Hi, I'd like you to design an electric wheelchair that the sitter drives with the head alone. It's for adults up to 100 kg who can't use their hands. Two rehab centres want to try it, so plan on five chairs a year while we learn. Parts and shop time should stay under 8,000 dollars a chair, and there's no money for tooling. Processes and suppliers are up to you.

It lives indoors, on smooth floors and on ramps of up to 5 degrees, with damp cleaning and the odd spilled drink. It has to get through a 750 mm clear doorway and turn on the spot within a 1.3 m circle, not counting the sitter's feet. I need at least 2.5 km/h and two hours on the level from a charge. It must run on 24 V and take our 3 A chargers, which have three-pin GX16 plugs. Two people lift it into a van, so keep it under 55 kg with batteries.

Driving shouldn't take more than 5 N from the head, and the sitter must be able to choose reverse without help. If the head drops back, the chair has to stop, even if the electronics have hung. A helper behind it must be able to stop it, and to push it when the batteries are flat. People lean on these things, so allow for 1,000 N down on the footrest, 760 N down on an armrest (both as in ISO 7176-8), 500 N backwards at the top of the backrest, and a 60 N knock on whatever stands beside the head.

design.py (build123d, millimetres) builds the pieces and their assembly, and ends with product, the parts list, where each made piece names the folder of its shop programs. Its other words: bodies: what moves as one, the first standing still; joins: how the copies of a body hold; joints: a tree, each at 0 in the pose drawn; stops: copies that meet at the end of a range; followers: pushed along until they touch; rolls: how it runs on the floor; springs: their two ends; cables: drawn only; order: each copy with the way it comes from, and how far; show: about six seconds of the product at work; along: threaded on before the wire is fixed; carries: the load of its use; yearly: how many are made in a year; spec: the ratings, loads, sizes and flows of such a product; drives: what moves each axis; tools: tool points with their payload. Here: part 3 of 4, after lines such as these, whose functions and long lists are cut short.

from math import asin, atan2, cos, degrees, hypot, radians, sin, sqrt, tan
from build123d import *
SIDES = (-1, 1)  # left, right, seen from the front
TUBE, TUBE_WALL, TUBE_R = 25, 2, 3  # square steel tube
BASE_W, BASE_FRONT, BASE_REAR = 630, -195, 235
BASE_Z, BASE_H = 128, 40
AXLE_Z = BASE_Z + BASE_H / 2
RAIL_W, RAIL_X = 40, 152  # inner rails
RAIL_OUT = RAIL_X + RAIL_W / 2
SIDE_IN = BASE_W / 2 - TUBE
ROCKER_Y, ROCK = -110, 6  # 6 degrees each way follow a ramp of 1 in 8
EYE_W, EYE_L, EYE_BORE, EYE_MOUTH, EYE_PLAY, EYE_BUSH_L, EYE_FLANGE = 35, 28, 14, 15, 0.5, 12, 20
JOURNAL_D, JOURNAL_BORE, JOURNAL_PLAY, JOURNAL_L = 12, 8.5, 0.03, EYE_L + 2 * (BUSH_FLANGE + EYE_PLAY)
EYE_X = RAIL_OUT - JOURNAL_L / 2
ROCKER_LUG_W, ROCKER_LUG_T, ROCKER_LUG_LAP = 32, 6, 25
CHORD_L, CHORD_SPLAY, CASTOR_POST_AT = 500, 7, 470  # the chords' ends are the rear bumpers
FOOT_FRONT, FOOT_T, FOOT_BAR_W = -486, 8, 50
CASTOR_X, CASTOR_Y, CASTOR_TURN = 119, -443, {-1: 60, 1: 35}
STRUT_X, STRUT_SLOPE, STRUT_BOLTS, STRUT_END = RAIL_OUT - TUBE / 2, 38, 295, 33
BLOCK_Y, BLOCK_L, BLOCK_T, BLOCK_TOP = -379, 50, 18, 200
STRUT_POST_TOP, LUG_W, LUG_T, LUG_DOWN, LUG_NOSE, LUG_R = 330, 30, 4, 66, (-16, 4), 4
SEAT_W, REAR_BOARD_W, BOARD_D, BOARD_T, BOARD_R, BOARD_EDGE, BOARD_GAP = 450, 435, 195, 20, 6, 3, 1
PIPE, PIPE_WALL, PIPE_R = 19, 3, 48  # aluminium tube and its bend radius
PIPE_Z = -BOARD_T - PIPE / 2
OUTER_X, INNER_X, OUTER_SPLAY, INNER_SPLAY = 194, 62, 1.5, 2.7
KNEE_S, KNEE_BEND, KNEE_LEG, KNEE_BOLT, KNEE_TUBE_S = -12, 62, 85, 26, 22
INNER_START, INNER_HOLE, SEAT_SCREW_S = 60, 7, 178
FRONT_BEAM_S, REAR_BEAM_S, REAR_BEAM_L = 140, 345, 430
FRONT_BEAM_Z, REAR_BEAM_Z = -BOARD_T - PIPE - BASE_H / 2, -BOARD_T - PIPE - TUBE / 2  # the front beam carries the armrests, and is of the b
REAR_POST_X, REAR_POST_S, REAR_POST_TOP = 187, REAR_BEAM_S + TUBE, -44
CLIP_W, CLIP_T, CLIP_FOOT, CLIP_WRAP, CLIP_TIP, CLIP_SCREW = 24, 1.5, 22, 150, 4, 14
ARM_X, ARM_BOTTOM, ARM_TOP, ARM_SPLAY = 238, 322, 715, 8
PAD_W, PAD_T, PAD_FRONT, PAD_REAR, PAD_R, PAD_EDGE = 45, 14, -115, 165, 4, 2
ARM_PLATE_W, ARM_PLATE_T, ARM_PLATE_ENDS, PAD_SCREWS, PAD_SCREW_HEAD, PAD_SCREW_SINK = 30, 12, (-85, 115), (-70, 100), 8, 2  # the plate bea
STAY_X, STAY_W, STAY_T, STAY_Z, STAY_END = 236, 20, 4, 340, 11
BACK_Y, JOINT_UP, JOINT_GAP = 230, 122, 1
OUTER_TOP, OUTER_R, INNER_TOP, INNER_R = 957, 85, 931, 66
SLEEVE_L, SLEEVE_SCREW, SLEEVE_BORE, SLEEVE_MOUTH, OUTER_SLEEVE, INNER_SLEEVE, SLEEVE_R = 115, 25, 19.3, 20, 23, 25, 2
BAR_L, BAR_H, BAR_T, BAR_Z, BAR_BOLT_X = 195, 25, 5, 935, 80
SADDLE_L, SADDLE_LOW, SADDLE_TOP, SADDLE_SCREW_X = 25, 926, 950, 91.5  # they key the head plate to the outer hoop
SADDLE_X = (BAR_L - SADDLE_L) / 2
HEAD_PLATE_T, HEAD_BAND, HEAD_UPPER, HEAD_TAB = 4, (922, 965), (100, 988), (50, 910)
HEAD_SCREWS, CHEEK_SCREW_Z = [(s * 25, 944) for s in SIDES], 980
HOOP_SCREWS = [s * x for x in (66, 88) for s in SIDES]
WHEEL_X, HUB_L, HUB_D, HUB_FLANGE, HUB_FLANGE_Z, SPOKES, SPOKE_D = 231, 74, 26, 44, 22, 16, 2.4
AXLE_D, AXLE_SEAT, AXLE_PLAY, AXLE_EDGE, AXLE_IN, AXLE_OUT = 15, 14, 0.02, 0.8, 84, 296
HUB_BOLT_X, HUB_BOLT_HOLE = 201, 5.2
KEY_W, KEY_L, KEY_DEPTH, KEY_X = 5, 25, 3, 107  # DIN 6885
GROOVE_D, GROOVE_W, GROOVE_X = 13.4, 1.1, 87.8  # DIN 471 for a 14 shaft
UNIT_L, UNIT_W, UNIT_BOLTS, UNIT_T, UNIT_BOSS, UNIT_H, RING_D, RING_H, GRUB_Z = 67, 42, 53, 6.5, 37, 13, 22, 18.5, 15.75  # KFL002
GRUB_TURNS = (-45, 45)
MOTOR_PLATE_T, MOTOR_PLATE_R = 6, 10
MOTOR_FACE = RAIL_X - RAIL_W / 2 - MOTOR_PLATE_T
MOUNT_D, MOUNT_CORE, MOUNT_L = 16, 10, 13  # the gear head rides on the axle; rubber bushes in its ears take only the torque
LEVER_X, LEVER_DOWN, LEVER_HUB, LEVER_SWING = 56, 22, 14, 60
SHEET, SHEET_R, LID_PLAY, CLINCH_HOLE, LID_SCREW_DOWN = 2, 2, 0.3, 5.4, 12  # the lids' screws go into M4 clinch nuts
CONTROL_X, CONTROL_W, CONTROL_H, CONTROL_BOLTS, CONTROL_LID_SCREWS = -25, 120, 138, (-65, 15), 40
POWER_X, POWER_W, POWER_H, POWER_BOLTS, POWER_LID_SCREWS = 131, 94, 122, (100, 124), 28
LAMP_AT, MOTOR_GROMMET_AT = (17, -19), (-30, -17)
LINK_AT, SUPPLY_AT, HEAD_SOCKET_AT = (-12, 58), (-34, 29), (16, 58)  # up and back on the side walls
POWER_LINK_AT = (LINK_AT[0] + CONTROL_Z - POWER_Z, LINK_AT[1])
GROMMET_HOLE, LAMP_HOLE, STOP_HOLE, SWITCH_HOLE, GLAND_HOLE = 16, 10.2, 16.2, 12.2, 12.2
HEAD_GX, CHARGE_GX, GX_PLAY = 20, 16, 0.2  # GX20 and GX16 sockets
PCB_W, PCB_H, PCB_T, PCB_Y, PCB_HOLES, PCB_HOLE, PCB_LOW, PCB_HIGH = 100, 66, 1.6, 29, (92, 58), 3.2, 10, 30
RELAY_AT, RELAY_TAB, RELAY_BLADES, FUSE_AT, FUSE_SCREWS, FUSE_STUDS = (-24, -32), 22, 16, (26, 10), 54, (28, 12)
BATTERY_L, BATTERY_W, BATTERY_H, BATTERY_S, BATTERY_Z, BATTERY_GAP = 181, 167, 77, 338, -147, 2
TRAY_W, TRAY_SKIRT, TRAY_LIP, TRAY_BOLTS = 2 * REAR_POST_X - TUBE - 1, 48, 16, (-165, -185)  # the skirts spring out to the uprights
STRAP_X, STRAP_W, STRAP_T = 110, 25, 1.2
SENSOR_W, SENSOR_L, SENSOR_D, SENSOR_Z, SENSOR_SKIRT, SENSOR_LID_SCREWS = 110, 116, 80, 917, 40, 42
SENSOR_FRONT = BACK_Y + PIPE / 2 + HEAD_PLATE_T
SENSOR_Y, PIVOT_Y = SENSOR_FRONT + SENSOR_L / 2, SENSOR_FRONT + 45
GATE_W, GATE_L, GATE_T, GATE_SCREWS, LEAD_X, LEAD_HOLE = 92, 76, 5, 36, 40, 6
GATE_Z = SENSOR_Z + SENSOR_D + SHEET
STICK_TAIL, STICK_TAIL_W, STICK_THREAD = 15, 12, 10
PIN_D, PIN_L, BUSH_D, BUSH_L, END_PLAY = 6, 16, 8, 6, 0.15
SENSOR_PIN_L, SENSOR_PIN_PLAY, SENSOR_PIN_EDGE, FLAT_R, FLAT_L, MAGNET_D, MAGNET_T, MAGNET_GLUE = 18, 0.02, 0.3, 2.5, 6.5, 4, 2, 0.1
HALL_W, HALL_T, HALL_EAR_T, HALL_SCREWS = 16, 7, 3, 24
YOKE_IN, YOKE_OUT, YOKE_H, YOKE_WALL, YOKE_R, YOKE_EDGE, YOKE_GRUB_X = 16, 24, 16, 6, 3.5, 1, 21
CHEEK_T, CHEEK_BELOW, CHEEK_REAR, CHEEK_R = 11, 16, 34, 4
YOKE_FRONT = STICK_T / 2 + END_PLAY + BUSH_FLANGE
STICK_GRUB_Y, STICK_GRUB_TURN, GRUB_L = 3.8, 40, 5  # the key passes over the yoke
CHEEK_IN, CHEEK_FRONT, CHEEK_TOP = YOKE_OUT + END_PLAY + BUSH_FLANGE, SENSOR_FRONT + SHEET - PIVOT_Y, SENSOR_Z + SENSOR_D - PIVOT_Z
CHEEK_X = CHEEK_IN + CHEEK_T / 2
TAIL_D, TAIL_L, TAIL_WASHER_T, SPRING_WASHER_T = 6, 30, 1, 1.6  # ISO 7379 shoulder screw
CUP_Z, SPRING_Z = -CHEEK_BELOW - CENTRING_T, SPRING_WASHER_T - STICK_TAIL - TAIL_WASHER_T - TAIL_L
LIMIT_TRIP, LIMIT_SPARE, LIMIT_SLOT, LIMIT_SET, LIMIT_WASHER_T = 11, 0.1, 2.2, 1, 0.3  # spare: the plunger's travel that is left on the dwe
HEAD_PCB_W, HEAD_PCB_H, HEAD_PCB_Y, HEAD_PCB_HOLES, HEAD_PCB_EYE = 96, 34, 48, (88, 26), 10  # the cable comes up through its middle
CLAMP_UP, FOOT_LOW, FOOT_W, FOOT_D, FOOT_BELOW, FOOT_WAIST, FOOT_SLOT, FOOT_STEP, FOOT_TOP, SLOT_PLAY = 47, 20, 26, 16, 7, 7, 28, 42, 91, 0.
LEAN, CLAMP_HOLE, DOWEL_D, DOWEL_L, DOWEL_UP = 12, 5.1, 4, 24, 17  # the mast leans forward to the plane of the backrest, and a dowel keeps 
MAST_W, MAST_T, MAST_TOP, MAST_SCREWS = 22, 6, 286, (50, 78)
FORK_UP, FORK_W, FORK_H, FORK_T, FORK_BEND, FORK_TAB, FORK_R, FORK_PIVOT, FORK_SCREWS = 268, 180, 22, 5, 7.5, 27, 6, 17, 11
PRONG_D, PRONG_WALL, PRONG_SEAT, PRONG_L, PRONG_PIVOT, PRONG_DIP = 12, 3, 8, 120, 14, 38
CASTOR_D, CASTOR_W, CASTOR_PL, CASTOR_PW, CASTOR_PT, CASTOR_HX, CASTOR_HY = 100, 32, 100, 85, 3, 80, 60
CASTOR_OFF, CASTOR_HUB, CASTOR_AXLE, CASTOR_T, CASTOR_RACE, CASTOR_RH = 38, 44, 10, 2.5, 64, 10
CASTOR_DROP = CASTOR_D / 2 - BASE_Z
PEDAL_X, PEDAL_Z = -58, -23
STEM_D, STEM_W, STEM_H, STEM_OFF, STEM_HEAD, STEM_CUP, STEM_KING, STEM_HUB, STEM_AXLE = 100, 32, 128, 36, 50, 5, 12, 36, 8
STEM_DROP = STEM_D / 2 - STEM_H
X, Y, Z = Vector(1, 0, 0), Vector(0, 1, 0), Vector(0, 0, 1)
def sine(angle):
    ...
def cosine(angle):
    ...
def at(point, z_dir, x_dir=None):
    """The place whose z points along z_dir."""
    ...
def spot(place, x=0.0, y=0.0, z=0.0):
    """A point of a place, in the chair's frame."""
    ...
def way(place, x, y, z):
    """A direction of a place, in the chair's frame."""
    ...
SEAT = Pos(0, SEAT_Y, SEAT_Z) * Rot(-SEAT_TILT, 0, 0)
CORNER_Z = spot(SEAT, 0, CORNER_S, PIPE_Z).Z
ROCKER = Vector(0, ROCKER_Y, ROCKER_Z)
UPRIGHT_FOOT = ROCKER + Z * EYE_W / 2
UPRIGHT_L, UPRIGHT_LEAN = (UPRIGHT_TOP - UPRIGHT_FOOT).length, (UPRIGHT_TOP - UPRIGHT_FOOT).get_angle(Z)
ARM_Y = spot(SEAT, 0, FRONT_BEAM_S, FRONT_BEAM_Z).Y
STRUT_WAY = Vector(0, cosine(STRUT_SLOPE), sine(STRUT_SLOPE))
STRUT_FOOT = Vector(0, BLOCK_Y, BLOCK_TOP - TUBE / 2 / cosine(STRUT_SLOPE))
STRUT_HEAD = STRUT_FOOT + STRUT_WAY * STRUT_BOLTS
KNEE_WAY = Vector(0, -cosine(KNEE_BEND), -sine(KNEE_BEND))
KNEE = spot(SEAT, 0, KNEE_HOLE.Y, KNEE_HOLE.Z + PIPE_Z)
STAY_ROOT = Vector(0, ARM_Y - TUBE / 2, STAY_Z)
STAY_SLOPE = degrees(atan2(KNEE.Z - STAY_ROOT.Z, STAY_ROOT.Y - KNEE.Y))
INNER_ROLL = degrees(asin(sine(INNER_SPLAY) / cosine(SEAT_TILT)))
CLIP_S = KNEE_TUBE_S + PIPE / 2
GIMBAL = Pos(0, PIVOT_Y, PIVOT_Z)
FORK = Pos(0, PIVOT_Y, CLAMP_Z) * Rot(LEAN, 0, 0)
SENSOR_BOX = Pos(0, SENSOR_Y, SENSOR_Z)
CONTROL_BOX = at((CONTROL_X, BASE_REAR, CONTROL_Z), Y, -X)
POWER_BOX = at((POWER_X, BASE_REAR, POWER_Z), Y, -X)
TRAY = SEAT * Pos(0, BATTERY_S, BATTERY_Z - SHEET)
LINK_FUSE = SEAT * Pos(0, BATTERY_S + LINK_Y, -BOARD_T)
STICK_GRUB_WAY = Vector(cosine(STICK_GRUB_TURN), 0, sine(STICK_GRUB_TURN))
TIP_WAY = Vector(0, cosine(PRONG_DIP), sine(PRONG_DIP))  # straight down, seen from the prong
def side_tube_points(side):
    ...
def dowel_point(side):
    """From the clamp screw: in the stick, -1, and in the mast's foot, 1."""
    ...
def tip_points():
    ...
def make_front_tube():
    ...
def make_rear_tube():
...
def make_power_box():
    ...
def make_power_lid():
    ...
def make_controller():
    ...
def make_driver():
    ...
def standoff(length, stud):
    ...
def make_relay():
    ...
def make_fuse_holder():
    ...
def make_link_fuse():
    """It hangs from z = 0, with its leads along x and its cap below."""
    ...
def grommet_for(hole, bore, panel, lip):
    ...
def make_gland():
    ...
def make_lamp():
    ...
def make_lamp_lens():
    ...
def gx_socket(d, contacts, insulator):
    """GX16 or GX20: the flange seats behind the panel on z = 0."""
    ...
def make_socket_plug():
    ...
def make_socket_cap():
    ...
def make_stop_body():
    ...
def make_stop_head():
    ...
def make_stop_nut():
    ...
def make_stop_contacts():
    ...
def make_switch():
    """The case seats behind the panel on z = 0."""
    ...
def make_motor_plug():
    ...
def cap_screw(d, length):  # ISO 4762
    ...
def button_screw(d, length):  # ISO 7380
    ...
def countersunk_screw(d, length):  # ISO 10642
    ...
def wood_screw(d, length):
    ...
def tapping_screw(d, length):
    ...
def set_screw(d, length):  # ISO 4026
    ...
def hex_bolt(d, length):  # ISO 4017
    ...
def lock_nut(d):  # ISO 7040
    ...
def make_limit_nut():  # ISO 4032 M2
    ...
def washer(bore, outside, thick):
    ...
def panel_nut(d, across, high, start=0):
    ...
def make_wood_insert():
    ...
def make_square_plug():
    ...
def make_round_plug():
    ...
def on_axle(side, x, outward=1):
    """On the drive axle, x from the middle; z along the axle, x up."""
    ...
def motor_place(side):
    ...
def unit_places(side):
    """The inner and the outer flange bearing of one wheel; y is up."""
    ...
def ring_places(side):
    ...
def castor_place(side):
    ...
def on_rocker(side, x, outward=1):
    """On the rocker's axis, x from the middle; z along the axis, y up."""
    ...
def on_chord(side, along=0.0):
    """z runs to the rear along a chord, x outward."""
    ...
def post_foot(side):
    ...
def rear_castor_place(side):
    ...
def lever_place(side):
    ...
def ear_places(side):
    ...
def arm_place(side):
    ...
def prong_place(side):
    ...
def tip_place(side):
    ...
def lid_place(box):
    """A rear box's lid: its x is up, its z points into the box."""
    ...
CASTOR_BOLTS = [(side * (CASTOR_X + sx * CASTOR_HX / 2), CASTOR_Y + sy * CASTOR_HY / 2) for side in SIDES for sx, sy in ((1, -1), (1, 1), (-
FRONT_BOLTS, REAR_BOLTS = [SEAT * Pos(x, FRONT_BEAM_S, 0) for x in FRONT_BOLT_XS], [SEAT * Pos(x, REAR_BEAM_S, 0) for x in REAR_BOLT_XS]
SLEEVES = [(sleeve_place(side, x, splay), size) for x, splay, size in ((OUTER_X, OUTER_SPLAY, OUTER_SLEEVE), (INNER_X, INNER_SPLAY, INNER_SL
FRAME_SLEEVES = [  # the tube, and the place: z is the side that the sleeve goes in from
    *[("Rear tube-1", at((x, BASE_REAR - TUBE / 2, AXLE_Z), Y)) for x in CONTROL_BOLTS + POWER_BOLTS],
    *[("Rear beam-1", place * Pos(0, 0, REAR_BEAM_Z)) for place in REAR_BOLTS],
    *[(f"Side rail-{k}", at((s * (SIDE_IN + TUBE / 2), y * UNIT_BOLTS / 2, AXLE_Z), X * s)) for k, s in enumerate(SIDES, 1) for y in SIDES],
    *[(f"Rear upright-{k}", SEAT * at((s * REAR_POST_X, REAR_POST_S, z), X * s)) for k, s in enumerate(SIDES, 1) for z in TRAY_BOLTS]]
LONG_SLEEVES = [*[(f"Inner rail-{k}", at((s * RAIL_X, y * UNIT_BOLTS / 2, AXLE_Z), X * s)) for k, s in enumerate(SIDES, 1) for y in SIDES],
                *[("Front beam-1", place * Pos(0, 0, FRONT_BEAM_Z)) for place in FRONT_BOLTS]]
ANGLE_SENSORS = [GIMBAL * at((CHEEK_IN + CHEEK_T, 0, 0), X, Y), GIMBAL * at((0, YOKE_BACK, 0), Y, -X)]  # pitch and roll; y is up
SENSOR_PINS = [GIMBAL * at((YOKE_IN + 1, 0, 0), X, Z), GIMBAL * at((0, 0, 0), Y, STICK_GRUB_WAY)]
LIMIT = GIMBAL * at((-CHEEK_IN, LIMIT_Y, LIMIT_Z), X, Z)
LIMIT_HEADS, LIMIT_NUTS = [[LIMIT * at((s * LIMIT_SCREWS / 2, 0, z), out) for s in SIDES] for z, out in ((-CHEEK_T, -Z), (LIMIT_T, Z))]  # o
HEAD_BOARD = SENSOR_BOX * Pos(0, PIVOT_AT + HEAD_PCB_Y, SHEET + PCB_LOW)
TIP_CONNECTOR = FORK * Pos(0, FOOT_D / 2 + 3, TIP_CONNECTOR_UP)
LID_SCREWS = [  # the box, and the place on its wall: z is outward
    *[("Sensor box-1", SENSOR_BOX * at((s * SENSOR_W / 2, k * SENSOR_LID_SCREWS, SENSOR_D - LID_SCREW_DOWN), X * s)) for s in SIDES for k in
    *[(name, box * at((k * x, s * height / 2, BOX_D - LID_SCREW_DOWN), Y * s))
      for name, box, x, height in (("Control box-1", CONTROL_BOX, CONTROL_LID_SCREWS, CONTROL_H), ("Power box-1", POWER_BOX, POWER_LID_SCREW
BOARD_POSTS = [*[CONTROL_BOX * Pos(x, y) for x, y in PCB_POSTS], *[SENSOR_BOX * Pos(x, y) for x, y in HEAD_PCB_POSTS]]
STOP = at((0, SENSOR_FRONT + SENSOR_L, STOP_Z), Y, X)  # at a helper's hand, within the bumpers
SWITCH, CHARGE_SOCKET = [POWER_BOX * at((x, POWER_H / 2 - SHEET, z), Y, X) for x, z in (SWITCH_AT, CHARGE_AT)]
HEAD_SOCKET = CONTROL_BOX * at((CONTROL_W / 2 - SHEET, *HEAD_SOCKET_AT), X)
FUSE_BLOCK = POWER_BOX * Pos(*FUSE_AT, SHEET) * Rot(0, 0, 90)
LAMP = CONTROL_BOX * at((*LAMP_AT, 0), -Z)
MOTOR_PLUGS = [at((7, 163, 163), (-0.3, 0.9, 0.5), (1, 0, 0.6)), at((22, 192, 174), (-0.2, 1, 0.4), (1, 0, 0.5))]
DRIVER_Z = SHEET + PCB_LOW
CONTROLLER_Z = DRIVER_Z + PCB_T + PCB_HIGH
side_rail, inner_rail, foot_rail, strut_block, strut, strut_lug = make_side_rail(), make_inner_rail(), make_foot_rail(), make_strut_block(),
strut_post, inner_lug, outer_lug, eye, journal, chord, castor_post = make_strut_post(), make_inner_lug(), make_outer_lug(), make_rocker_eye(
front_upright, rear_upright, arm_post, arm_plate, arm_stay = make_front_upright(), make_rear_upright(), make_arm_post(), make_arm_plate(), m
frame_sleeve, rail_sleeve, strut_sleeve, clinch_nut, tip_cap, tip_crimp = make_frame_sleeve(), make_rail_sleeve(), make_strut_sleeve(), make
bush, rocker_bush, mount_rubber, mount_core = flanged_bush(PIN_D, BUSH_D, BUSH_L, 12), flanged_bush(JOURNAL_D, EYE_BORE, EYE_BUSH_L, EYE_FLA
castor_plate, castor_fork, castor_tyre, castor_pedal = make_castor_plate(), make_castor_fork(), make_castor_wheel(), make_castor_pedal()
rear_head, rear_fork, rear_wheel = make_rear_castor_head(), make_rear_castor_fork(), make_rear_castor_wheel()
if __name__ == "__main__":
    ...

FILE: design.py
    motor_plate, axle, wheel, tyre, housing, ring = make_motor_plate(), make_axle(), make_wheel(), make_tyre(), make_bearing_housing(), make_bearing_ring()
    gear_head, motor_can, motor_brake, motor_lever, motor_output = make_gear_head(), make_motor_can(), make_motor_brake(), make_motor_lever(), make_motor_output()
    key, circlip, square_plug, round_plug, wood_insert = make_key(), make_circlip(), make_square_plug(), make_round_plug(), make_wood_insert()
    inner_tube, knee_spacer, arm_pad, outer_sleeve, inner_sleeve, saddle = make_inner_seat_tube(), make_knee_spacer(), make_arm_pad(), make_outer_sleeve(), make_inner_sleeve(), make_saddle()
    pin, sensor_pin, magnet, angle_sensor = dowel(PIN_D, PIN_L), make_sensor_pin(), make_magnet(), make_angle_sensor()
    prong, tip_plug, tip, battery, strap, motor_plug = make_prong(), make_tip_plug(), make_tip(), make_battery(), make_strap(), make_motor_plug()
    grommet, lead_grommet = grommet_for(GROMMET_HOLE, 12, SHEET, 2), grommet_for(LEAD_HOLE, 3, GATE_T, 1.5)
    low_standoff, high_standoff = standoff(PCB_LOW, 0), standoff(PCB_HIGH, 6)
    limit_washer, limit_nut = washer(2.2, 5, LIMIT_WASHER_T), make_limit_nut()
    nut = {d: lock_nut(d) for d in (4, 5, 6, 8)}
    bolt = {size: hex_bolt(*size) for size in ((8, 30), (8, 45), (8, 55), (6, 40), (6, 65))}
    cap = {size: cap_screw(*size) for size in ((2, 20), (3, 8), (4, 8), (5, 30), (5, 35), (6, 20), (6, 55), (8, 40))}
    button = {size: button_screw(*size) for size in ((3, 6), (4, 8), (4, 10), (4, 12), (4, 16), (4, 20), (4, 25), (5, 16), (5, 25), (5, 35), (6, 35), (6, 40), (6, 55), (6, 70))}
    sunk = {size: countersunk_screw(*size) for size in ((5, 50), (6, 20))}

    pad_screw, clip_screw, ring_grub, pin_grub = wood_screw(4, 20), tapping_screw(4.2, 13), set_screw(4, 4), set_screw(3, GRUB_L)

    assembly = Compound(children=[
        at((0, BASE_FRONT + TUBE / 2, AXLE_Z), X, -Y) * make_front_tube(),  # Front tube-1
        at((0, BASE_REAR - TUBE / 2, AXLE_Z), X, Y) * make_rear_tube(),  # Rear tube-1
        *[at((s * (SIDE_IN + TUBE / 2), 0, AXLE_Z), Y, X * s) * side_rail for s in SIDES],  # Side rail
        *[at((s * RAIL_X, 0, AXLE_Z), Y, X) * inner_rail for s in SIDES],  # Inner rail
        *[at((s * RAIL_X, FOOT_FRONT, BASE_Z + FOOT_T / 2), Y, X * s) * foot_rail for s in SIDES],  # Foot rail
        at((0, FOOT_FRONT + FOOT_BAR_W / 2, BASE_Z + FOOT_T / 2), X, Y) * make_foot_bar(),  # Foot bar-1
        *[at((s * (RAIL_OUT + BLOCK_T / 2), BLOCK_Y, BASE_Z), Z, Y) * strut_block for s in SIDES],  # Strut block
        *[Pos(s * STRUT_X, STRUT_HEAD.Y, 0) * strut_post for s in SIDES],  # Strut post
        *[at(STRUT_HEAD + X * (s * (RAIL_OUT + LUG_T / 2) - LUG_T / 2), X, Y) * strut_lug for s in SIDES],  # Strut lug
        *[on_rocker(s, RAIL_OUT - JOURNAL_L, -1) * inner_lug for s in SIDES],  # Inner lug
        *[on_rocker(s, RAIL_OUT) * outer_lug for s in SIDES],  # Outer lug
        *[on_rocker(s, RAIL_OUT, -1) * journal for s in SIDES],  # Rocker journal
        *[on_rocker(s, RAIL_OUT - JOURNAL_L - ROCKER_LUG_T, -1) * bolt[8, 55] for s in SIDES],  # Rocker bolt
        *[on_rocker(s, RAIL_OUT + ROCKER_LUG_T) * nut[8] for s in SIDES],  # Rocker nut
        *[on_rocker(s, EYE_X) * eye for s in SIDES],  # Rocker eye
        *[on_rocker(s, EYE_X + k * EYE_L / 2, k) * rocker_bush for s in SIDES for k in SIDES],  # Rocker bush
        *[on_chord(s) * chord for s in SIDES],  # Chord
        *[post_foot(s) * Rot(0, 0, -s * CHORD_SPLAY) * castor_post for s in SIDES],  # Castor post
        *[Pos(UPRIGHT_FOOT + X * s * EYE_X) * Rot(-UPRIGHT_LEAN, 0, 90) * front_upright for s in SIDES],  # Front upright
        *[SEAT * at((s * REAR_POST_X, REAR_POST_S, 0), Z, Y) * rear_upright for s in SIDES],  # Rear upright
        SEAT * at((0, FRONT_BEAM_S, FRONT_BEAM_Z), X, Y) * make_front_beam(),  # Front beam-1
        SEAT * at((0, REAR_BEAM_S, REAR_BEAM_Z), X, Y) * make_rear_beam(),  # Rear beam-1
        *[Pos(s * ARM_X, ARM_Y, ARM_BOTTOM) * arm_post for s in SIDES],  # Arm post
        *[arm_place(s) * at((0, 0, -PAD_T - ARM_PLATE_T / 2), Y, -X) * arm_plate for s in SIDES],  # Arm plate
        *[at(STAY_ROOT + X * s * STAY_X, KNEE - STAY_ROOT, (0, -sine(STAY_SLOPE), -cosine(STAY_SLOPE))) * arm_stay for s in SIDES],  # Arm stay
        *[place * frame_sleeve for tube, place in FRAME_SLEEVES],  # Frame sleeve
        *[place * rail_sleeve for tube, place in LONG_SLEEVES],  # Rail sleeve
        *[at((s * ARM_X, ARM_Y, ARM_BOTTOM), -Z, X) * square_plug for s in SIDES],  # Tube plug
        *[SEAT * at((s * REAR_BEAM_L / 2, REAR_BEAM_S, REAR_BEAM_Z), X * s, Y) * square_plug for s in SIDES],  # Tube plug
        *[SEAT * Pos(s * REAR_POST_X, REAR_POST_S, REAR_POST_TOP) * square_plug for s in SIDES],  # Tube plug
        *[at(STRUT_FOOT + X * s * STRUT_X, STRUT_WAY, X.cross(STRUT_WAY)) * strut for s in SIDES],  # Strut
        *[at(point + X * s * STRUT_X, X) * strut_sleeve for s in SIDES for point in (STRUT_FOOT, STRUT_HEAD)],  # Strut sleeve
        *[at(STRUT_HEAD + STRUT_WAY * STRUT_END + X * s * STRUT_X, STRUT_WAY, X) * square_plug for s in SIDES],  # Tube plug
        *[on_chord(s, CHORD_L) * square_plug for s in SIDES],  # Tube plug
        *[Pos(s * STRUT_X, STRUT_HEAD.Y, STRUT_POST_TOP) * square_plug for s in SIDES],  # Tube plug
        *[at(STRUT_FOOT + X * s * (RAIL_OUT - TUBE), -X * s) * cap[8, 40] for s in SIDES],  # Strut screw
        *[at(STRUT_HEAD + X * s * (RAIL_OUT + LUG_T), X * s) * bolt[8, 45] for s in SIDES],  # Strut bolt
        *[at(STRUT_HEAD + X * s * (RAIL_OUT - TUBE), -X * s) * nut[8] for s in SIDES],  # Strut nut

        *[Pos(s * CASTOR_X, CASTOR_Y, BASE_Z) * castor_plate for s in SIDES],  # Castor plate
        *[castor_place(s) * castor_fork for s in SIDES],  # Castor fork
        *[castor_place(s) * castor_pedal for s in SIDES],  # Castor pedal
        *[castor_place(s) * castor_tyre for s in SIDES],  # Castor wheel
        *[at((x, y, BASE_Z - CASTOR_PT), -Z, X) * bolt[8, 30] for x, y in CASTOR_BOLTS],  # Castor bolt
        *[Pos(x, y, BASE_Z + FOOT_T) * nut[8] for x, y in CASTOR_BOLTS],  # Castor nut
        *[rear_castor_place(s) * rear_head for s in SIDES],  # Rear castor head
        *[rear_castor_place(s) * rear_fork for s in SIDES],  # Rear castor fork
        *[rear_castor_place(s) * rear_wheel for s in SIDES],  # Rear castor wheel

        *[motor_place(s) * Pos(0, 0, -MOTOR_PLATE_T) * motor_plate for s in SIDES],  # Motor plate
        *[place * housing for s in SIDES for place in unit_places(s)],  # Bearing housing
        *[place * ring for s in SIDES for place in ring_places(s)],  # Bearing ring
        *[place * grub_place(turn, (AXLE_D - AXLE_PLAY) / 2 + 4) * ring_grub for s in SIDES for place in ring_places(s) for turn in GRUB_TURNS],  # Ring grub
        *[unit_places(s)[0] * Pos(k * UNIT_BOLTS / 2, 0, UNIT_T) * cap[6, 55] for s in SIDES for k in SIDES],  # Inner bearing screw
        *[unit_places(s)[1] * at((k * UNIT_BOLTS / 2, 0, -TUBE), -Z) * button[6, 40] for s in SIDES for k in SIDES],  # Outer bearing screw
        *[unit_places(s)[1] * Pos(k * UNIT_BOLTS / 2, 0, UNIT_T) * nut[6] for s in SIDES for k in SIDES],  # Bearing nut
        *[on_axle(s, AXLE_IN) * axle for s in SIDES],  # Axle
        *[on_axle(s, WHEEL_X) * wheel for s in SIDES],  # Wheel
        *[on_axle(s, WHEEL_X) * tyre for s in SIDES],  # Tyre
        *[Pos(s * HUB_BOLT_X, 0, AXLE_Z + HUB_D / 2) * cap[5, 35] for s in SIDES],  # Hub bolt
        *[at((s * HUB_BOLT_X, 0, AXLE_Z - HUB_D / 2), -Z, Y) * nut[5] for s in SIDES],  # Hub nut
        *[Pos(s * KEY_X, 0, AXLE_Z + AXLE_SEAT / 2 - KEY_DEPTH) * key for s in SIDES],  # Key
        *[on_axle(s, GROOVE_X + 0.05) * circlip for s in SIDES],  # Circlip
        *[motor_place(s) * gear_head for s in SIDES],  # Gear head
        *[motor_place(s) * motor_can for s in SIDES],  # Motor can
        *[motor_place(s) * motor_brake for s in SIDES],  # Motor brake
        *[lever_place(s) * motor_lever for s in SIDES],  # Freewheel handle
        *[on_axle(s, MOTOR_FACE - 1, -1) * motor_output for s in SIDES],  # Motor output
        *[place * mount_rubber for s in SIDES for place in ear_places(s)],  # Mount rubber
        *[place * mount_core for s in SIDES for place in ear_places(s)],  # Mount core
        *[place * Pos(0, 0, MOUNT_L / 2) * cap[6, 20] for s in SIDES for place in ear_places(s)],  # Motor screw

        SEAT * Pos(-OUTER_X, 0, PIPE_Z) * make_left_seat_tube(),  # Left seat tube-1
        SEAT * Pos(OUTER_X, 0, PIPE_Z) * make_right_seat_tube(),  # Right seat tube-1
        *[SEAT * Pos(s * INNER_X, 0, PIPE_Z) * Rot(0, s * INNER_ROLL, 0) * inner_tube for s in SIDES],  # Inner seat tube
        SEAT * at((0, KNEE_TUBE_S, PIPE_Z), Y, X) * make_knee_tube(),  # Knee tube-1
        *[SEAT * at(side_tube_points(s)[0] + Vector(s * OUTER_X, 0, PIPE_Z), KNEE_WAY) * round_plug for s in SIDES],  # Round plug
        *[SEAT * at((s * INNER_X, INNER_START, PIPE_Z), -Y) * round_plug for s in SIDES],  # Round plug
        SEAT * make_front_board(),  # Front board-1
        SEAT * Pos(0, REAR_BOARD_S, 0) * make_rear_board(),  # Rear board-1
        *[place * at((0, 0, -BOARD_T), -Z) * wood_insert for place in FRONT_BOLTS + REAR_BOLTS],  # Seat insert
        *[place * at((0, 0, FRONT_BEAM_Z - BASE_H / 2), -Z) * button[6, 70] for place in FRONT_BOLTS],  # Front seat bolt
        *[place * at((0, 0, REAR_BEAM_Z - TUBE / 2), -Z) * button[6, 55] for place in REAR_BOLTS],  # Rear seat bolt
        *[SEAT * Pos(s * INNER_X, SEAT_SCREW_S, 0) * sunk[5, 50] for s in SIDES],  # Seat screw
        *[SEAT * at((s * INNER_X, SEAT_SCREW_S, -BOARD_T - PIPE), -Z, Y) * nut[5] for s in SIDES],  # Seat nut
        SEAT * at((0, CLIP_S, -BOARD_T), -Z, -Y) * make_tube_clip(),  # Tube clip-1
        SEAT * at((0, CLIP_SCREW_S, -BOARD_T - CLIP_T), -Z) * clip_screw,  # Clip screw-1
        *[at(KNEE + X * s * (OUTER_X + PIPE / 2), X * s) * knee_spacer for s in SIDES],  # Knee spacer
        *[at(KNEE + X * s * (STAY_X + STAY_T / 2), X * s) * bolt[6, 65] for s in SIDES],  # Knee bolt
        *[at(KNEE + X * s * (OUTER_X - PIPE / 2), -X * s) * nut[6] for s in SIDES],  # Knee nut
        *[arm_place(s) * arm_pad for s in SIDES],  # Arm pad
        *[arm_place(s) * sunk[6, 20] for s in SIDES],  # Arm screw
        *[arm_place(s) * at((0, y, PAD_SCREW_SINK - PAD_T - ARM_PLATE_T), -Z) * pad_screw for s in SIDES for y in PAD_SCREWS],  # Pad screw

        Pos(0, BACK_Y, CORNER_Z) * make_outer_hoop(),  # Outer hoop-1
        Pos(0, BACK_Y, CORNER_Z) * make_inner_hoop(),  # Inner hoop-1
        *[place * outer_sleeve for place, size in SLEEVES[:2]],  # Outer sleeve
        *[place * inner_sleeve for place, size in SLEEVES[2:]],  # Inner sleeve
        *[place * at((0, -size / 2, k * SLEEVE_SCREW), -Y) * button[5, 35] for k in SIDES for place, size in SLEEVES],  # Sleeve screw
        *[place * at((0, size / 2, k * SLEEVE_SCREW), Y, Z) * nut[5] for k in SIDES for place, size in SLEEVES],  # Sleeve nut
        at((0, BACK_Y - PIPE / 2 - BAR_T / 2, BAR_Z), X, Z) * make_hoop_bar(),  # Hoop bar-1
        *[at((s * SADDLE_X, BACK_Y, SADDLE_LOW), Z, X * s) * saddle for s in SIDES],  # Saddle
        *[at((s * SADDLE_SCREW_X, BACK_Y, SADDLE_LOW), -Z) * button[5, 25] for s in SIDES],  # Saddle screw
        *[at((s * BAR_BOLT_X, BACK_Y - PIPE / 2 - BAR_T, BAR_Z), -Y) * button[6, 40] for s in SIDES],  # Bar screw
        *[at((s * BAR_BOLT_X, BACK_Y + PIPE / 2 + HEAD_PLATE_T, BAR_Z), Y) * nut[6] for s in SIDES],  # Bar nut
        at((0, BACK_Y + PIPE / 2, BAR_Z), Y, -X) * make_head_plate(),  # Head plate-1
        *[at((x, BACK_Y + PIPE / 2 + HEAD_PLATE_T, OUTER_TOP), Y) * cap[4, 8] for x in HOOP_SCREWS],  # Hoop screw

        SENSOR_BOX * make_sensor_box(),  # Sensor box-1
        *[at((x, BACK_Y + PIPE / 2, z), -Y) * button[4, 12] for x, z in HEAD_SCREWS],  # Plate screw
        *[at((x, SENSOR_FRONT + SHEET, z), Y) * nut[4] for x, z in HEAD_SCREWS],  # Plate nut
        at((0, SENSOR_Y, GATE_Z), -Z, X) * make_sensor_lid(),  # Sensor lid-1
        Pos(0, PIVOT_Y, GATE_Z) * make_gate(),  # Gate-1
        *[Pos(x, PIVOT_Y + y, GATE_Z + GATE_T) * lead_grommet for x, y in LEAD_HOLES],  # Lead grommet
        *[Pos(x, PIVOT_Y + y, GATE_Z + GATE_T) * button[4, 16] for x, y in GATE_HOLES],  # Gate screw
        at((0, PIVOT_Y + HEAD_PCB_Y, SENSOR_Z), -Z) * make_gland(),  # Gland-1
        Pos(0, PIVOT_Y + HEAD_PCB_Y, SENSOR_Z + SHEET) * panel_nut(12, 17, 5),  # Gland nut-1
        HEAD_BOARD * make_head_board(),  # Head board-1
        STOP * make_stop_body(),  # Stop button-1
        STOP * make_stop_head(),  # Stop head-1
        STOP * make_stop_nut(),  # Stop nut-1
        STOP * make_stop_contacts(),  # Stop contacts-1
        GIMBAL * at((-CHEEK_IN, 0, 0), X, Y) * make_bush_cheek(),  # Bush cheek-1
        GIMBAL * at((CHEEK_IN + CHEEK_T, 0, 0), X, Y) * make_sensor_cheek(),  # Sensor cheek-1
        *[at((s * CHEEK_X, BACK_Y + PIPE / 2, CHEEK_SCREW_Z), -Y) * button[5, 16] for s in SIDES],  # Cheek screw
        LIMIT * make_limit_case(),  # Limit switch-1
        LIMIT * make_limit_plunger(),  # Limit plunger-1
        *[place * limit_washer for place in LIMIT_HEADS + LIMIT_NUTS],  # Limit washer
        *[place * Pos(0, 0, LIMIT_WASHER_T) * cap[2, 20] for place in LIMIT_HEADS],  # Limit screw
        *[place * Pos(0, 0, LIMIT_WASHER_T) * limit_nut for place in LIMIT_NUTS],  # Limit nut
        GIMBAL * make_yoke(),  # Yoke-1
        GIMBAL * make_stick(),  # Stick-1
        *[GIMBAL * at(axis * s * reach, -axis * s) * bush for axis, reach in ((X, CHEEK_IN), (Y, YOKE_FRONT)) for s in SIDES],  # Bush
        GIMBAL * at((-YOKE_IN, 0, 0), -X) * pin,  # Pivot pin-1
        GIMBAL * at((0, 0, 0), -Y) * pin,  # Pivot pin-2
        *[place * sensor_pin for place in SENSOR_PINS],  # Sensor pin
        *[place * Pos(0, 0, SENSOR_PIN_L) * magnet for place in SENSOR_PINS],  # Magnet
        *[GIMBAL * Pos(s * YOKE_GRUB_X, 0, r + GRUB_L) * pin_grub for s, r in zip(SIDES, (PIN_D / 2, FLAT_R))],  # Pin grub
        *[GIMBAL * at(STICK_GRUB_WAY * (r + GRUB_L) + Y * s * STICK_GRUB_Y, STICK_GRUB_WAY) * pin_grub for s, r in zip(SIDES, (PIN_D / 2, FLAT_R))],  # Pin grub
        *[place * angle_sensor for place in ANGLE_SENSORS],  # Angle sensor
        *[place * Pos(s * HALL_SCREWS / 2, 0, HALL_EAR_T) * cap[3, 8] for place in ANGLE_SENSORS for s in SIDES],  # Sensor screw
        GIMBAL * Pos(0, 0, CUP_Z) * make_centring_plate(),  # Centring plate-1
        *[GIMBAL * at((x, y, CUP_Z), -Z) * button[4, 10] for x, y in GATE_HOLES],  # Centring screw
        GIMBAL * Pos(0, 0, CUP_Z) * make_centring_cup(),  # Centring cup-1
        GIMBAL * Pos(0, 0, SPRING_Z) * make_spring(),  # Centring spring-1
        GIMBAL * at((0, 0, SPRING_Z), -Z) * washer(6.4, 18, SPRING_WASHER_T),  # Spring washer-1
        GIMBAL * at((0, 0, -STICK_TAIL), -Z) * washer(5.3, 10, TAIL_WASHER_T),  # Tail washer-1
        GIMBAL * at((0, 0, -STICK_TAIL - TAIL_WASHER_T), -Z) * make_tail_screw(),  # Tail screw-1
        FORK * make_mast_foot(),  # Mast foot-1
        FORK * at((FOOT_LOW / 2, 0, 0), X) * cap[5, 30],  # Clamp screw-1
        FORK * at((-FOOT_LOW / 2, 0, 0), -X, Y) * nut[5],  # Clamp nut-1
        FORK * at(dowel_point(1) - X * DOWEL_L / 2, X) * dowel(DOWEL_D, DOWEL_L),  # Foot dowel-1
        FORK * at((0, MAST_T - FOOT_D / 2, 0), -Y, X) * make_mast(),  # Mast-1
        *[FORK * at((0, -FOOT_D / 2, z), -Y) * button[5, 16] for z in MAST_SCREWS],  # Mast screw
        FORK * at((0, -FOOT_D / 2, FORK_UP), -Y, X) * make_crossbar(),  # Crossbar-1
        *[FORK * at((0, -FOOT_D / 2 - FORK_T, FORK_UP + s * FORK_SCREWS / 2), -Y) * button[4, 20] for s in SIDES],  # Crossbar screw
        *[FORK * at((0, MAST_T - FOOT_D / 2, FORK_UP + s * FORK_SCREWS / 2), Y, X) * nut[4] for s in SIDES],  # Crossbar nut
        *[prong_place(s) * prong for s in SIDES],  # Prong
        *[prong_place(s) * at((s * PRONG_D / 2, 0, 0), X * s) * button[4, 25] for s in SIDES],  # Prong screw
        *[prong_place(s) * at((-s * (PRONG_D / 2 + FORK_T), 0, 0), -X * s) * nut[4] for s in SIDES],  # Prong nut
        *[tip_place(s) * tip_plug for s in SIDES],  # Tip plug
        *[tip_place(s) * tip for s in SIDES],  # Touch tip
        *[tip_place(s) * at(tip_points()[-1], TIP_WAY) * tip_cap for s in SIDES],  # Tip cap
        *[tip_place(s) * Pos(tip_points()[0]) * tip_crimp for s in SIDES],  # Tip crimp
        TIP_CONNECTOR * make_tip_connector(),  # Tip connector-1

        TRAY * make_battery_tray(),  # Battery tray-1
        *[SEAT * at((s * (TRAY_W / 2 - SHEET), REAR_POST_S, z), -X * s) * bolt[6, 40] for s in SIDES for z in TRAY_BOLTS],  # Tray bolt
        *[SEAT * at((s * (REAR_POST_X + TUBE / 2), REAR_POST_S, z), X * s) * nut[6] for s in SIDES for z in TRAY_BOLTS],  # Tray nut
        *[TRAY * Pos(s * (BATTERY_W + BATTERY_GAP) / 2, 0, SHEET) * Rot(0, 0, 90 - 90 * s) * battery for s in SIDES],  # Battery
        *[TRAY * Pos(s * STRAP_X, 0, 0) * strap for s in SIDES],  # Battery strap
        LINK_FUSE * make_link_fuse(),  # Link fuse-1
        SEAT * at((0, FUSE_SCREW_S, -BOARD_T - 2), -Z) * clip_screw,  # Fuse screw-1

        CONTROL_BOX * make_control_box(),  # Control box-1
        lid_place(CONTROL_BOX) * make_control_lid(),  # Control lid-1
        POWER_BOX * make_power_box(),  # Power box-1
        lid_place(POWER_BOX) * make_power_lid(),  # Power lid-1
        *[at((x, BASE_REAR - TUBE, AXLE_Z), -Y) * button[6, 35] for x in CONTROL_BOLTS + POWER_BOLTS],  # Box screw
        *[at((x, BASE_REAR + SHEET, AXLE_Z), Y) * nut[6] for x in CONTROL_BOLTS + POWER_BOLTS],  # Box nut
        *[place * at((0, 0, -SHEET), -Z) * clinch_nut for box, place in LID_SCREWS],  # Clinch nut
        *[place * Pos(0, 0, LID_PLAY + SHEET) * button[4, 8] for box, place in LID_SCREWS],  # Lid screw
        CONTROL_BOX * at((*MOTOR_GROMMET_AT, 0), -Z) * grommet,  # Grommet-1
        CONTROL_BOX * at((-CONTROL_W / 2, *LINK_AT), -X) * grommet,  # Grommet-2
        *[POWER_BOX * at((POWER_W / 2, *place), X) * grommet for place in (POWER_LINK_AT, SUPPLY_AT)],  # Grommet
        *[place * Pos(0, 0, SHEET) * low_standoff for place in BOARD_POSTS],  # Low standoff
        *[place * at((0, 0, 0), -Z) * button[3, 6] for place in BOARD_POSTS],  # Standoff screw
        CONTROL_BOX * Pos(0, PCB_Y, DRIVER_Z) * make_driver(),  # Motor driver-1

        *[CONTROL_BOX * Pos(x, y, DRIVER_Z + PCB_T) * high_standoff for x, y in PCB_POSTS],  # High standoff
        CONTROL_BOX * Pos(0, PCB_Y, CONTROLLER_Z) * make_controller(),  # Controller board-1
        *[place * Pos(0, 0, z + PCB_T) * button[3, 6] for posts, z in ((BOARD_POSTS[:4], CONTROLLER_Z), (BOARD_POSTS[4:], SHEET + PCB_LOW)) for place in posts],  # Board screw
        LAMP * make_lamp(),  # Power lamp-1
        LAMP * make_lamp_lens(),  # Lamp lens-1
        LAMP * panel_nut(10.06, 13, 2, -SHEET - 2),  # Lamp nut-1
        HEAD_SOCKET * gx_socket(HEAD_GX, 12, 1),  # Head socket-1
        HEAD_SOCKET * panel_nut(HEAD_GX, 23, 2, SHEET),  # Head socket nut-1
        HEAD_SOCKET * make_socket_plug(),  # Head plug-1
        CHARGE_SOCKET * gx_socket(CHARGE_GX, 3, 10),  # Charge socket-1
        CHARGE_SOCKET * panel_nut(CHARGE_GX, 18, 2, SHEET),  # Socket nut-1
        CHARGE_SOCKET * make_socket_cap(),  # Socket cap-1
        POWER_BOX * Pos(*RELAY_AT, SHEET) * make_relay(),  # Contactor-1
        FUSE_BLOCK * make_fuse_holder(),  # Fuse holder-1
        *[POWER_BOX * at((x, y, 0), -Z) * button[4, 10] for x, y in POWER_SCREWS],  # Power screw
        *[POWER_BOX * Pos(x, y, 2 * SHEET) * nut[4] for x, y in POWER_SCREWS],  # Power nut
        SWITCH * make_switch(),  # Main switch-1
        SWITCH * Pos(0, 0, SHEET) * panel_nut(12, 14, 2.5),  # Switch nut-1
        *[place * motor_plug for place in MOTOR_PLUGS],  # Motor plug
    ])


# ---------------------------------------------------------------- the product


def copies(name, first, last=None):
    """Copies 1 to first, or first to last."""
    return [f"{name}-{k}" for k in (range(first, last + 1) if last else range(1, first + 1))]


def each(k, *names):
    return [f"{name}-{k}" for name in names]


def put(what, direction=None, travel=40, **more):
    step = {"put": [what] if isinstance(what, str) else what, **more}
    return step if direction is None else {**step, "from": list(direction), "travel": travel}


def made(material, finish, *names):
    return {name: {"folder": name.lower().replace(" ", "_"), "material": material, "finish": finish} for name in names}


def standard(size, *names, finish="zinc steel"):
    return {name: {"bought": size, "finish": finish} for name in names}


def unit(sold_as, material, finish, grams, *threads, **more):
    return {"bought": sold_as, "material": material, "finish": finish, "grams": grams, **({"threads": list(threads)} if threads else {}), **more}


def thread(male, d, pitch, start, end):
    """Ends that are numbers lie on the z axis."""
    start, end = [list(p) if hasattr(p, "__iter__") else [0, 0, p] for p in (start, end)]
    return {"male": male, "d": d, "pitch": pitch, "from": start, "to": end}


def hinge(name, on, moves, point, axis, **more):
    return {"name": name, "type": "hinge", "on": on, "moves": moves, "at": list(point), "axis": list(axis), **more}


def slide(name, on, point, axis, travel):
    return {"name": name, "type": "slide", "on": on, "moves": name, "at": list(point), "axis": list(axis), "range": [0, travel]}


def cable(d, finish, *points):
    """Points on the frame, or (body, point)."""
    return {"d": d, "finish": finish, "through": [[p[0], list(p[1])] if len(tuple(p)) == 2 else ["frame", list(p)] for p in points]}


def on_body(body, place, *points):
    return [(body, spot(place, *point)) for point in points]


def in_control(x, y, z):
    return spot(CONTROL_BOX, x, y, z)


def in_power(x, y, z):
    return spot(POWER_BOX, x, y, z)


def in_head(*points):
    return on_body("seat", GIMBAL, *points)


def from_terminal(side, end, *points):
    """From a battery's terminal, through points of the tray."""
    return on_body("seat", TRAY, (side * ((BATTERY_W + BATTERY_GAP) / 2 + TERMINAL[0]), end * (TERMINAL[1] + 1), SHEET + TERMINAL[2]), *points)


BLACK, SILVER = "#17181a paint", "aluminium"
GEAR_MOTOR = "worm gear motor 24 V 120 W, rare-earth magnets, planetary stage 3.7:1, size 030 worm 40:1, 50 rpm, 12 N m, hollow shaft 14, with 24 V spring brake and freewheel handle"
MOUNT = "rubber-metal bush, bore 6.6, outside 16 x 10, core 13 long"
FRONT_CASTOR = "swivel castor with brake, 100 x 32 rubber, plate 100 x 85, 70 kg"
REAR_CASTOR = "swivel castor, stem or bolt hole 100 x 32, M12 x 25, 80 kg"
FLANGE_BEARING = "oval flanged bearing unit KFL002, shaft 15, bolts 53 apart"
SPOKED_WHEEL = "spoked wheel 12 x 1.75 with pneumatic tyre 47-203, plain hub, bore 15"
LIMIT_SWITCH = "sealed subminiature microswitch 20 x 10 x 6.4, pin plunger, changeover, 3 A 30 V DC"
PILOT_LAMP = "panel indicator lamp 10 mm, LED, 24 V DC, red"
STOP_BUTTON = "emergency stop button 16 mm, 30 mm head, twist release, 1 NC"
MAIN_SWITCH = "sealed toggle switch M12, on-off, SPST, 30 A 24 V DC"
NAMED_SIDES = ((1, -1, "left"), (2, 1, "right"))

PIECES = {
    **made("mild steel S235", BLACK, "Front tube", "Rear tube", "Side rail", "Inner rail", "Foot rail", "Foot bar", "Strut block", "Front upright", "Rear upright", "Front beam", "Rear beam",
           "Strut post", "Strut lug", "Inner lug", "Outer lug", "Rocker eye", "Chord", "Castor post", "Arm post", "Arm plate", "Arm stay", "Frame sleeve", "Rail sleeve", "Strut", "Strut sleeve",
           "Motor plate", "Battery tray"),
    **made("steel C45", "zinc steel", "Axle", "Rocker journal"),
    **made("aluminium 6061-T6", SILVER, "Left seat tube", "Right seat tube", "Inner seat tube", "Knee tube", "Outer hoop", "Inner hoop"),  # the tight bends are made soft, and aged after
    **made("aluminium 6061-T6", SILVER, "Knee spacer", "Outer sleeve", "Inner sleeve", "Saddle", "Yoke", "Bush cheek", "Sensor cheek"),
    **made("aluminium 6061-T6", "#6d7073 paint", "Hoop bar", "Head plate", "Mast foot"),
    **made("aluminium 6061-T6", "#55585b paint", "Gate"),
    **made("aluminium 6061-T6", BLACK, "Stick", "Mast", "Prong"),
    **made("aluminium 5052-H32", BLACK, "Sensor box", "Sensor lid", "Crossbar", "Control box", "Control lid", "Power box", "Power lid"),
    **made("teak", "#a87545 varnished wood", "Front board", "Rear board"),
    **made("beech", BLACK, "Arm pad"),
    **made("mild steel S235", "zinc steel", "Tube clip", "Centring plate"),
    **made("stainless steel 303", "stainless steel", "Sensor pin"),  # not magnetic
    **made("acetal (POM)", "white plastic", "Centring cup"),
    **made("spring steel", "spring steel", "Centring spring"),  # pre-galvanised wire
    **made("phenolic laminate", "black plastic", "Tip plug"),
    **made("spring steel", "stainless steel", "Touch tip"),  # stainless 301 spring wire
    **made("FR4", "green plastic", "Controller board", "Head board"),

    "Castor plate": unit(FRONT_CASTOR, "zinc steel", "zinc steel", 295),
    "Castor fork": unit(FRONT_CASTOR, "zinc steel", "zinc steel", 362),
    "Castor pedal": unit(FRONT_CASTOR, "zinc steel", "#6d7073 paint", 62),
    "Castor wheel": unit(FRONT_CASTOR, "rubber", "#3a3a38 rubber", 208),
    "Rear castor head": unit(REAR_CASTOR, "zinc steel", "zinc steel", 82, thread(True, 12, 1.75, 0, 25)),
    "Rear castor fork": unit(REAR_CASTOR, "zinc steel", "zinc steel", 155),
    "Rear castor wheel": unit(REAR_CASTOR, "rubber", "#3a3a38 rubber", 230),
    "Bearing housing": unit(FLANGE_BEARING, "zinc alloy", "dark grey paint", 65),
    "Bearing ring": unit(FLANGE_BEARING, "bearing steel 100Cr6", "bright steel", 25, *[thread(False, 4, 0.7, grub_place(t, RING_D / 2).position, grub_place(t, AXLE_D / 2).position) for t in GRUB_TURNS]),
    "Wheel": unit(SPOKED_WHEEL, "steel", "chrome", 750),
    "Tyre": unit(SPOKED_WHEEL, "rubber", "black rubber", 480),
    "Gear head": unit(GEAR_MOTOR, "aluminium", "aluminium", 1200),
    "Motor can": unit(GEAR_MOTOR, "steel", "#5c5e58 paint", 680),
    "Motor brake": unit(GEAR_MOTOR, "steel", "#7c7e78 paint", 180),
    "Freewheel handle": unit(GEAR_MOTOR, "steel", "chrome", 35),
    "Motor output": unit(GEAR_MOTOR, "steel", "bright steel", 82),
    "Mount rubber": unit(MOUNT, "rubber", "black rubber", 1.5),
    "Mount core": unit(MOUNT, "steel", "zinc steel", 4.5),
    "Key": unit("parallel key DIN6885 A 5 x 5 x 25, steel C45", "steel C45", "bright steel", 4.7),
    "Circlip": unit("shaft circlip DIN 471 14 x 1, groove 13.4 x 1.1", "spring steel", "blackened spring steel", 0.65, flexible=True),
    "Tube plug": unit("tube end plug or cap, plug for tube 25 x 25 x 1-2.5", "polyethylene", "black plastic", 3.7),
    "Round plug": unit("ribbed tube end plug for tube dia. 19 x 3", "polyethylene", "light grey plastic", 1.5),
    "Seat insert": unit("screw-in insert for hardwood M6 x 13, outer thread 12 x 3.5, hexagon socket 6", "steel", "zinc steel", 4.5, thread(False, 6, 1, -13, -4), thread(True, 12, -3.5, 0, -13)),
    "Bush": unit("flanged plain bush 6 x 8 x 6, flange 12, plastic", "filled pa6 with solid lubricant", "dark grey plastic", 0.28),
    "Rocker bush": unit("flanged plain bush 12 x 14 x 12, flange 20, plastic", "filled pa6 with solid lubricant", "dark grey plastic", 0.94),
    "Spring washer": unit("large or penny washer ISO7093 M6, 18 x 1.6, zinc steel", "mild steel", "zinc steel", 2.79),
    "Tail screw": unit("shoulder screw 6 x 30, M5, ISO 7379, 12.9", "alloy steel", "blackened steel", 10.4, thread(True, 5, 0.8, -2.4, -9.5)),
    "Tip cap": unit("end cap for 4 mm wire, 5.5 x 20, conductive silicone", "silicone rubber", "#3a3a38 rubber", 0.3),
    "Tip crimp": unit("crimp butt splice for 2.5 mm wire, 4 x 12, tinned copper", "copper", "tin", 0.8),
    "Tip connector": unit("in-line plug and socket, 2 poles, keyed and latched, 1 A", "pa6", "black plastic", 1.3),
    "Magnet": unit("neodymium disc magnet 4 x 2, magnetised across its diameter", "neodymium", "nickel", 0.19),
    "Angle sensor": unit("contactless Hall angle sensor module 5 V, two opposed outputs over 40 degrees, potted, with 4-core lead", "pa6", "black plastic", 4),
    "Limit switch": unit(LIMIT_SWITCH, "pbt", "black plastic", 1.6),
    "Limit plunger": unit(LIMIT_SWITCH, "pom", "red plastic", 0.02),
    "Gland nut": unit("cable gland lock nut M12 x 1.5, nylon", "pa6", "black plastic", 0.8, thread(False, 12, 1.5, 0, 5)),
    "Battery": unit("sealed lead-acid battery 12 V 18 Ah, AGM, 181 x 77 x 167", "abs", "black plastic", 5400),
    "Battery strap": unit("webbing strap 25 mm with cam buckle", "polyester webbing", "black fabric", 45, flexible=True),
    "Grommet": unit("rubber grommet for a 16 mm hole, 16 x 12, 2 mm panel", "rubber", "black rubber", 1.44),
    "Lead grommet": unit("rubber grommet for a 6 mm hole, 6 x 3, 5 mm panel", "rubber", "black rubber", 0.3),
    "Low standoff": unit("hexagon standoff M3 x 10, female-female, 5.5 across flats, brass", "brass", "brass", 1.76, thread(False, 3, 0.5, 0, 5), thread(False, 3, 0.5, 10, 5)),
    "High standoff": unit("male-female hexagon standoff M3 x 30 + 6, 5.5 across flats, brass", "brass", "brass", 6.68, thread(True, 3, 0.5, -0.75, -6), thread(False, 3, 0.5, 30, 24)),
    "Motor driver": unit("two-channel DC motor driver module 24 V, 20 A a channel, PWM and direction inputs, current limit set to 13 A, current outputs", "FR4", "blue plastic", 130),
    "Power lamp": unit(PILOT_LAMP, "brass, nickel-plated", "nickel", 7.6, thread(True, 10, 0.75, 0, -20)),
    "Lamp lens": unit(PILOT_LAMP, "pc", "red plastic", 0.12),
    "Lamp nut": unit(PILOT_LAMP, "brass, nickel-plated", "nickel", 1.2, thread(False, 10, 0.75, -2, -4)),
    "Head socket": unit("GX20 panel socket, 12 pins, keyed, 5 A", "zinc alloy", "nickel", 18, thread(True, HEAD_GX, 1, 0, 11.5)),
    "Head socket nut": unit("panel nut M20 x 1", "brass", "nickel", 2.4, thread(False, HEAD_GX, 1, 2, 4)),
    "Head plug": unit("GX aviation plug GX20-12, 12 contacts, 5 A", "zinc alloy", "nickel", 36, thread(False, HEAD_GX, 1, 4.5, 11.5)),
    "Charge socket": unit("GX16 panel socket, 3 female contacts, keyed, 7 A", "zinc alloy", "nickel", 13, thread(True, CHARGE_GX, 1, 0, 11.5)),
    "Socket nut": unit("panel nut M16 x 1", "brass", "nickel", 1.4, thread(False, CHARGE_GX, 1, 2, 4)),
    "Socket cap": unit("screw-on cap for a GX16 socket", "zinc alloy", "nickel", 6, thread(False, CHARGE_GX, 1, 4.5, 11.5)),
    "Contactor": unit("power relay 24 V coil 1.8 W, 70 A, with mounting tab", "pa6", "black plastic", 42),
    "Fuse holder": unit("two-way blade fuse block 32 V, with a 5 A and a 2 A fuse", "pa6", "black plastic", 30),
    "Link fuse": unit("in-line blade fuse holder, splash-proof, with mounting ear and a 30 A 32 V fuse", "pvc", "black plastic", 22),
    "Stop button": unit(STOP_BUTTON, "pa6", "black plastic", 5, thread(True, 16, 1, -9.5, -0.5)),
    "Stop head": unit(STOP_BUTTON, "pa6", "red plastic", 6),
    "Stop nut": unit(STOP_BUTTON, "pa6", "grey plastic", 1.5, thread(False, 16, 1, -5.9, -2)),
    "Stop contacts": unit(STOP_BUTTON, "pa6", "grey plastic", 5),
    "Main switch": unit(MAIN_SWITCH, "brass", "nickel", 28, thread(True, 12, 1, 0.5, 12)),
    "Switch nut": unit(MAIN_SWITCH, "brass", "nickel", 1.5, thread(False, 12, 1, 0, 2.5)),
    "Motor plug": unit("in-line plug and socket, 4 poles, keyed and latched, 15 A", "pa6", "white plastic", 6),

    # Through bolts have lock nuts; screws, grubs and stems in tapped holes go in with medium threadlocker, all but those of the lids.
    **standard("GLAND M12", "Gland", finish="black plastic"),
    **standard("CLINCH M4", "Clinch nut"),
    **standard("ISO2338 6x16", "Pivot pin", finish="bright steel"),
    **standard("ISO2338 4x24", "Foot dowel", finish="bright steel"),
    **standard("ISO7089 M5", "Tail washer"),
    **standard("ISO7089 M2", "Limit washer"),
    **standard("ISO4017 M8x30", "Castor bolt"),
    **standard("ISO4017 M8x45", "Strut bolt"),
    **standard("ISO4017 M8x55", "Rocker bolt"),
    **standard("ISO4017 M6x40", "Tray bolt"),
    **standard("ISO4017 M6x65", "Knee bolt"),
    **standard("ISO4762 M8x40", "Strut screw"),
    **standard("ISO4762 M6x55", "Inner bearing screw", finish="blackened steel"),
    **standard("ISO4762 M6x20", "Motor screw"),
    **standard("ISO4762 M5x35", "Hub bolt"),
    **standard("ISO4762 M5x30", "Clamp screw"),
    **standard("ISO4762 M4x8", "Hoop screw"),
    **standard("ISO4762 M3x8", "Sensor screw"),
    **standard("ISO4762 M2x20", "Limit screw"),
    **standard("ISO7380 M6x70", "Front seat bolt"),
    **standard("ISO7380 M6x55", "Rear seat bolt"),
    **standard("ISO7380 M6x40", "Outer bearing screw", finish="blackened steel"),
    **standard("ISO7380 M6x40", "Bar screw"),
    **standard("ISO7380 M6x35", "Box screw", finish="blackened steel"),
    **standard("ISO7380 M5x35", "Sleeve screw"),
    **standard("ISO7380 M5x25", "Saddle screw"),
    **standard("ISO7380 M5x16", "Mast screw", "Cheek screw"),
    **standard("ISO7380 M4x25", "Prong screw", finish="blackened steel"),
    **standard("ISO7380 M4x16", "Gate screw"),
    **standard("ISO7380 M4x20", "Crossbar screw", finish="blackened steel"),
    **standard("ISO7380 M4x12", "Plate screw", finish="blackened steel"),
    **standard("ISO7380 M4x10", "Power screw", "Centring screw", finish="blackened steel"),
    **standard("ISO7380 M4x8", "Lid screw", finish="blackened steel"),
    **standard("ISO7380 M3x6", "Standoff screw", "Board screw"),
    **standard("ISO10642 M5x50", "Seat screw", finish="blackened steel"),
    **standard("ISO10642 M6x20", "Arm screw", finish="blackened steel"),
    **standard("ISO4026 M4x4", "Ring grub", finish="blackened steel"),
    **standard("ISO4026 M3x5", "Pin grub", finish="blackened steel"),
    **standard("WOOD 4x20", "Pad screw"),
    **standard("TAPPING 4.2x13", "Clip screw", "Fuse screw"),
    **standard("ISO7040 M8", "Castor nut", "Strut nut", "Rocker nut"),
    **standard("ISO7040 M6", "Bearing nut", "Knee nut", "Bar nut", "Tray nut", "Box nut"),
    **standard("ISO7040 M5", "Hub nut", "Seat nut", "Sleeve nut", "Clamp nut"),
    **standard("ISO10511 M4", "Plate nut", "Power nut"),
    **standard("ISO10511 M4", "Crossbar nut", "Prong nut", finish="blackened steel"),
    **standard("ISO4032 M2", "Limit nut"),  # plain, with medium threadlocker once the switch is set
}

BODIES = {"frame": ["Front tube-1", *copies("Rocker journal", 2)]}
JOINTS = [hinge("rocker", "frame", "seat", ROCKER, X, range=[-ROCK, ROCK], holds_by="load")]  # the floor under the rear castors sets it
STOPS = [{"joint": "rocker", "at": -ROCK, "between": ["Chord-1", "Rear tube-1"]}, {"joint": "rocker", "at": ROCK, "between": ["Front beam-1", "Strut lug-1"]}]
JOINS = []
for k, s, name in NAMED_SIDES:
    BODIES[f"{name} wheel"] = [*each(k, "Axle", "Wheel", "Tyre", "Hub bolt", "Hub nut", "Key", "Circlip", "Motor output"), *copies("Bearing ring", 2 * k - 1, 2 * k), *copies("Ring grub", 4 * k - 3, 4 * k)]
    BODIES[f"{name} castor"], BODIES[f"{name} castor wheel"] = each(k, "Castor fork"), each(k, "Castor wheel")
    BODIES[f"{name} pedal"], BODIES[f"{name} freewheel"] = each(k, "Castor pedal"), each(k, "Freewheel handle")
    BODIES[f"{name} rear castor"], BODIES[f"{name} rear castor wheel"] = each(k, "Rear castor fork"), each(k, "Rear castor wheel")
    JOINTS.append(hinge(f"{name} wheel", "frame", f"{name} wheel", (s * WHEEL_X, 0, AXLE_Z), X))
    for castor, on, place, axle_at in ((f"{name} castor", "frame", castor_place(s), (-CASTOR_OFF, 0, CASTOR_DROP)), (f"{name} rear castor", "seat", rear_castor_place(s), (STEM_OFF, 0, STEM_DROP))):
        JOINTS.append(hinge(castor, on, castor, place.position, Z))
        JOINTS.append(hinge(f"{castor} wheel", castor, f"{castor} wheel", spot(place, *axle_at), way(place, 0, 1, 0)))
    JOINTS.append(hinge(f"{name} pedal", f"{name} castor", f"{name} pedal", spot(castor_place(s), PEDAL_X, 0, PEDAL_Z), way(castor_place(s), 0, -1, 0), range=[0, 15], holds_by=each(k, "Castor pedal", "Castor fork")))
    JOINTS.append(hinge(f"{name} freewheel", "frame", f"{name} freewheel", lever_place(s).position, way(lever_place(s), 0, 0, -1), range=[0, LEVER_SWING],  # pushed down, it frees the wheel of worm and brake
                        holds_by=each(k, "Freewheel handle", "Gear head")))
    JOINS += [[a if "-" in a else f"{a}-{k}", f"{b}-{k}", "weld"] for a, b in (  # MIG on steel
        ("Front tube-1", "Side rail"), ("Rear tube-1", "Side rail"), ("Front tube-1", "Inner rail"), ("Rear tube-1", "Inner rail"), ("Front tube-1", "Foot rail"), ("Foot bar-1", "Foot rail"),
        ("Foot rail", "Strut block"), ("Inner rail", "Strut post"), ("Strut post", "Strut lug"), ("Inner rail", "Inner lug"), ("Inner rail", "Outer lug"),
        ("Rocker eye", "Front upright"), ("Rocker eye", "Chord"), ("Chord", "Castor post"), ("Chord", "Rear upright"), ("Front beam-1", "Front upright"), ("Rear beam-1", "Rear upright"),
        ("Front beam-1", "Arm post"), ("Arm post", "Arm plate"), ("Arm post", "Arm stay"))]
    JOINS += [[sleeve, f"Strut-{k}", "weld"] for sleeve in copies("Strut sleeve", 2 * k - 1, 2 * k)]
    JOINS += [["Knee tube-1", f"{name.title()} seat tube-1", "weld"]]  # TIG on aluminium
    JOINS += [[f"Round plug-{k}", f"{name.title()} seat tube-1", "press"], [f"Round plug-{k + 2}", f"Inner seat tube-{k}", "press"]]
    plugged = (f"Arm post-{k}", "Rear beam-1", *each(k, "Rear upright", "Strut", "Chord", "Strut post"))
    JOINS += [[f"Tube plug-{k + 2 * n}", tube, "press"] for n, tube in enumerate(plugged)]
    JOINS += [[bush, f"Rocker eye-{k}", "press"] for bush in copies("Rocker bush", 2 * k - 1, 2 * k)]  # plastic and rubber bushes are sold oversize and drawn as they sit
    JOINS += [[bush, f"Gear head-{k}", "press"] for bush in copies("Mount rubber", 3 * k - 2, 3 * k)]
    JOINS += [[*each(k, "Tip plug", "Prong"), "glue"], [*each(k, "Touch tip", "Tip plug"), "glue"], [*each(k, "Tip cap", "Touch tip"), "press"], [*each(k, "Tip crimp", "Touch tip"), "crimp"]]
    JOINS += [[*each(k, "Magnet", "Sensor pin"), "glue"]]
    JOINS += [[*each(k, "Battery strap", "Battery"), "tie"], [f"Battery strap-{k}", "Battery tray-1", "tie"]]  # drawn tight by a cam buckle
WELDED_SLEEVES = [(f"{kind}-{k}", *seat) for kind, seats in (("Frame sleeve", FRAME_SLEEVES), ("Rail sleeve", LONG_SLEEVES)) for k, seat in enumerate(seats, 1)]
JOINS += [[sleeve, tube, "weld"] for sleeve, tube, place in WELDED_SLEEVES]
JOINS += [[f"Clinch nut-{k}", box, "press"] for k, (box, place) in enumerate(LID_SCREWS, 1)]
JOINS += [["Lamp lens-1", "Power lamp-1", "press"]]  # as the lamp is sold
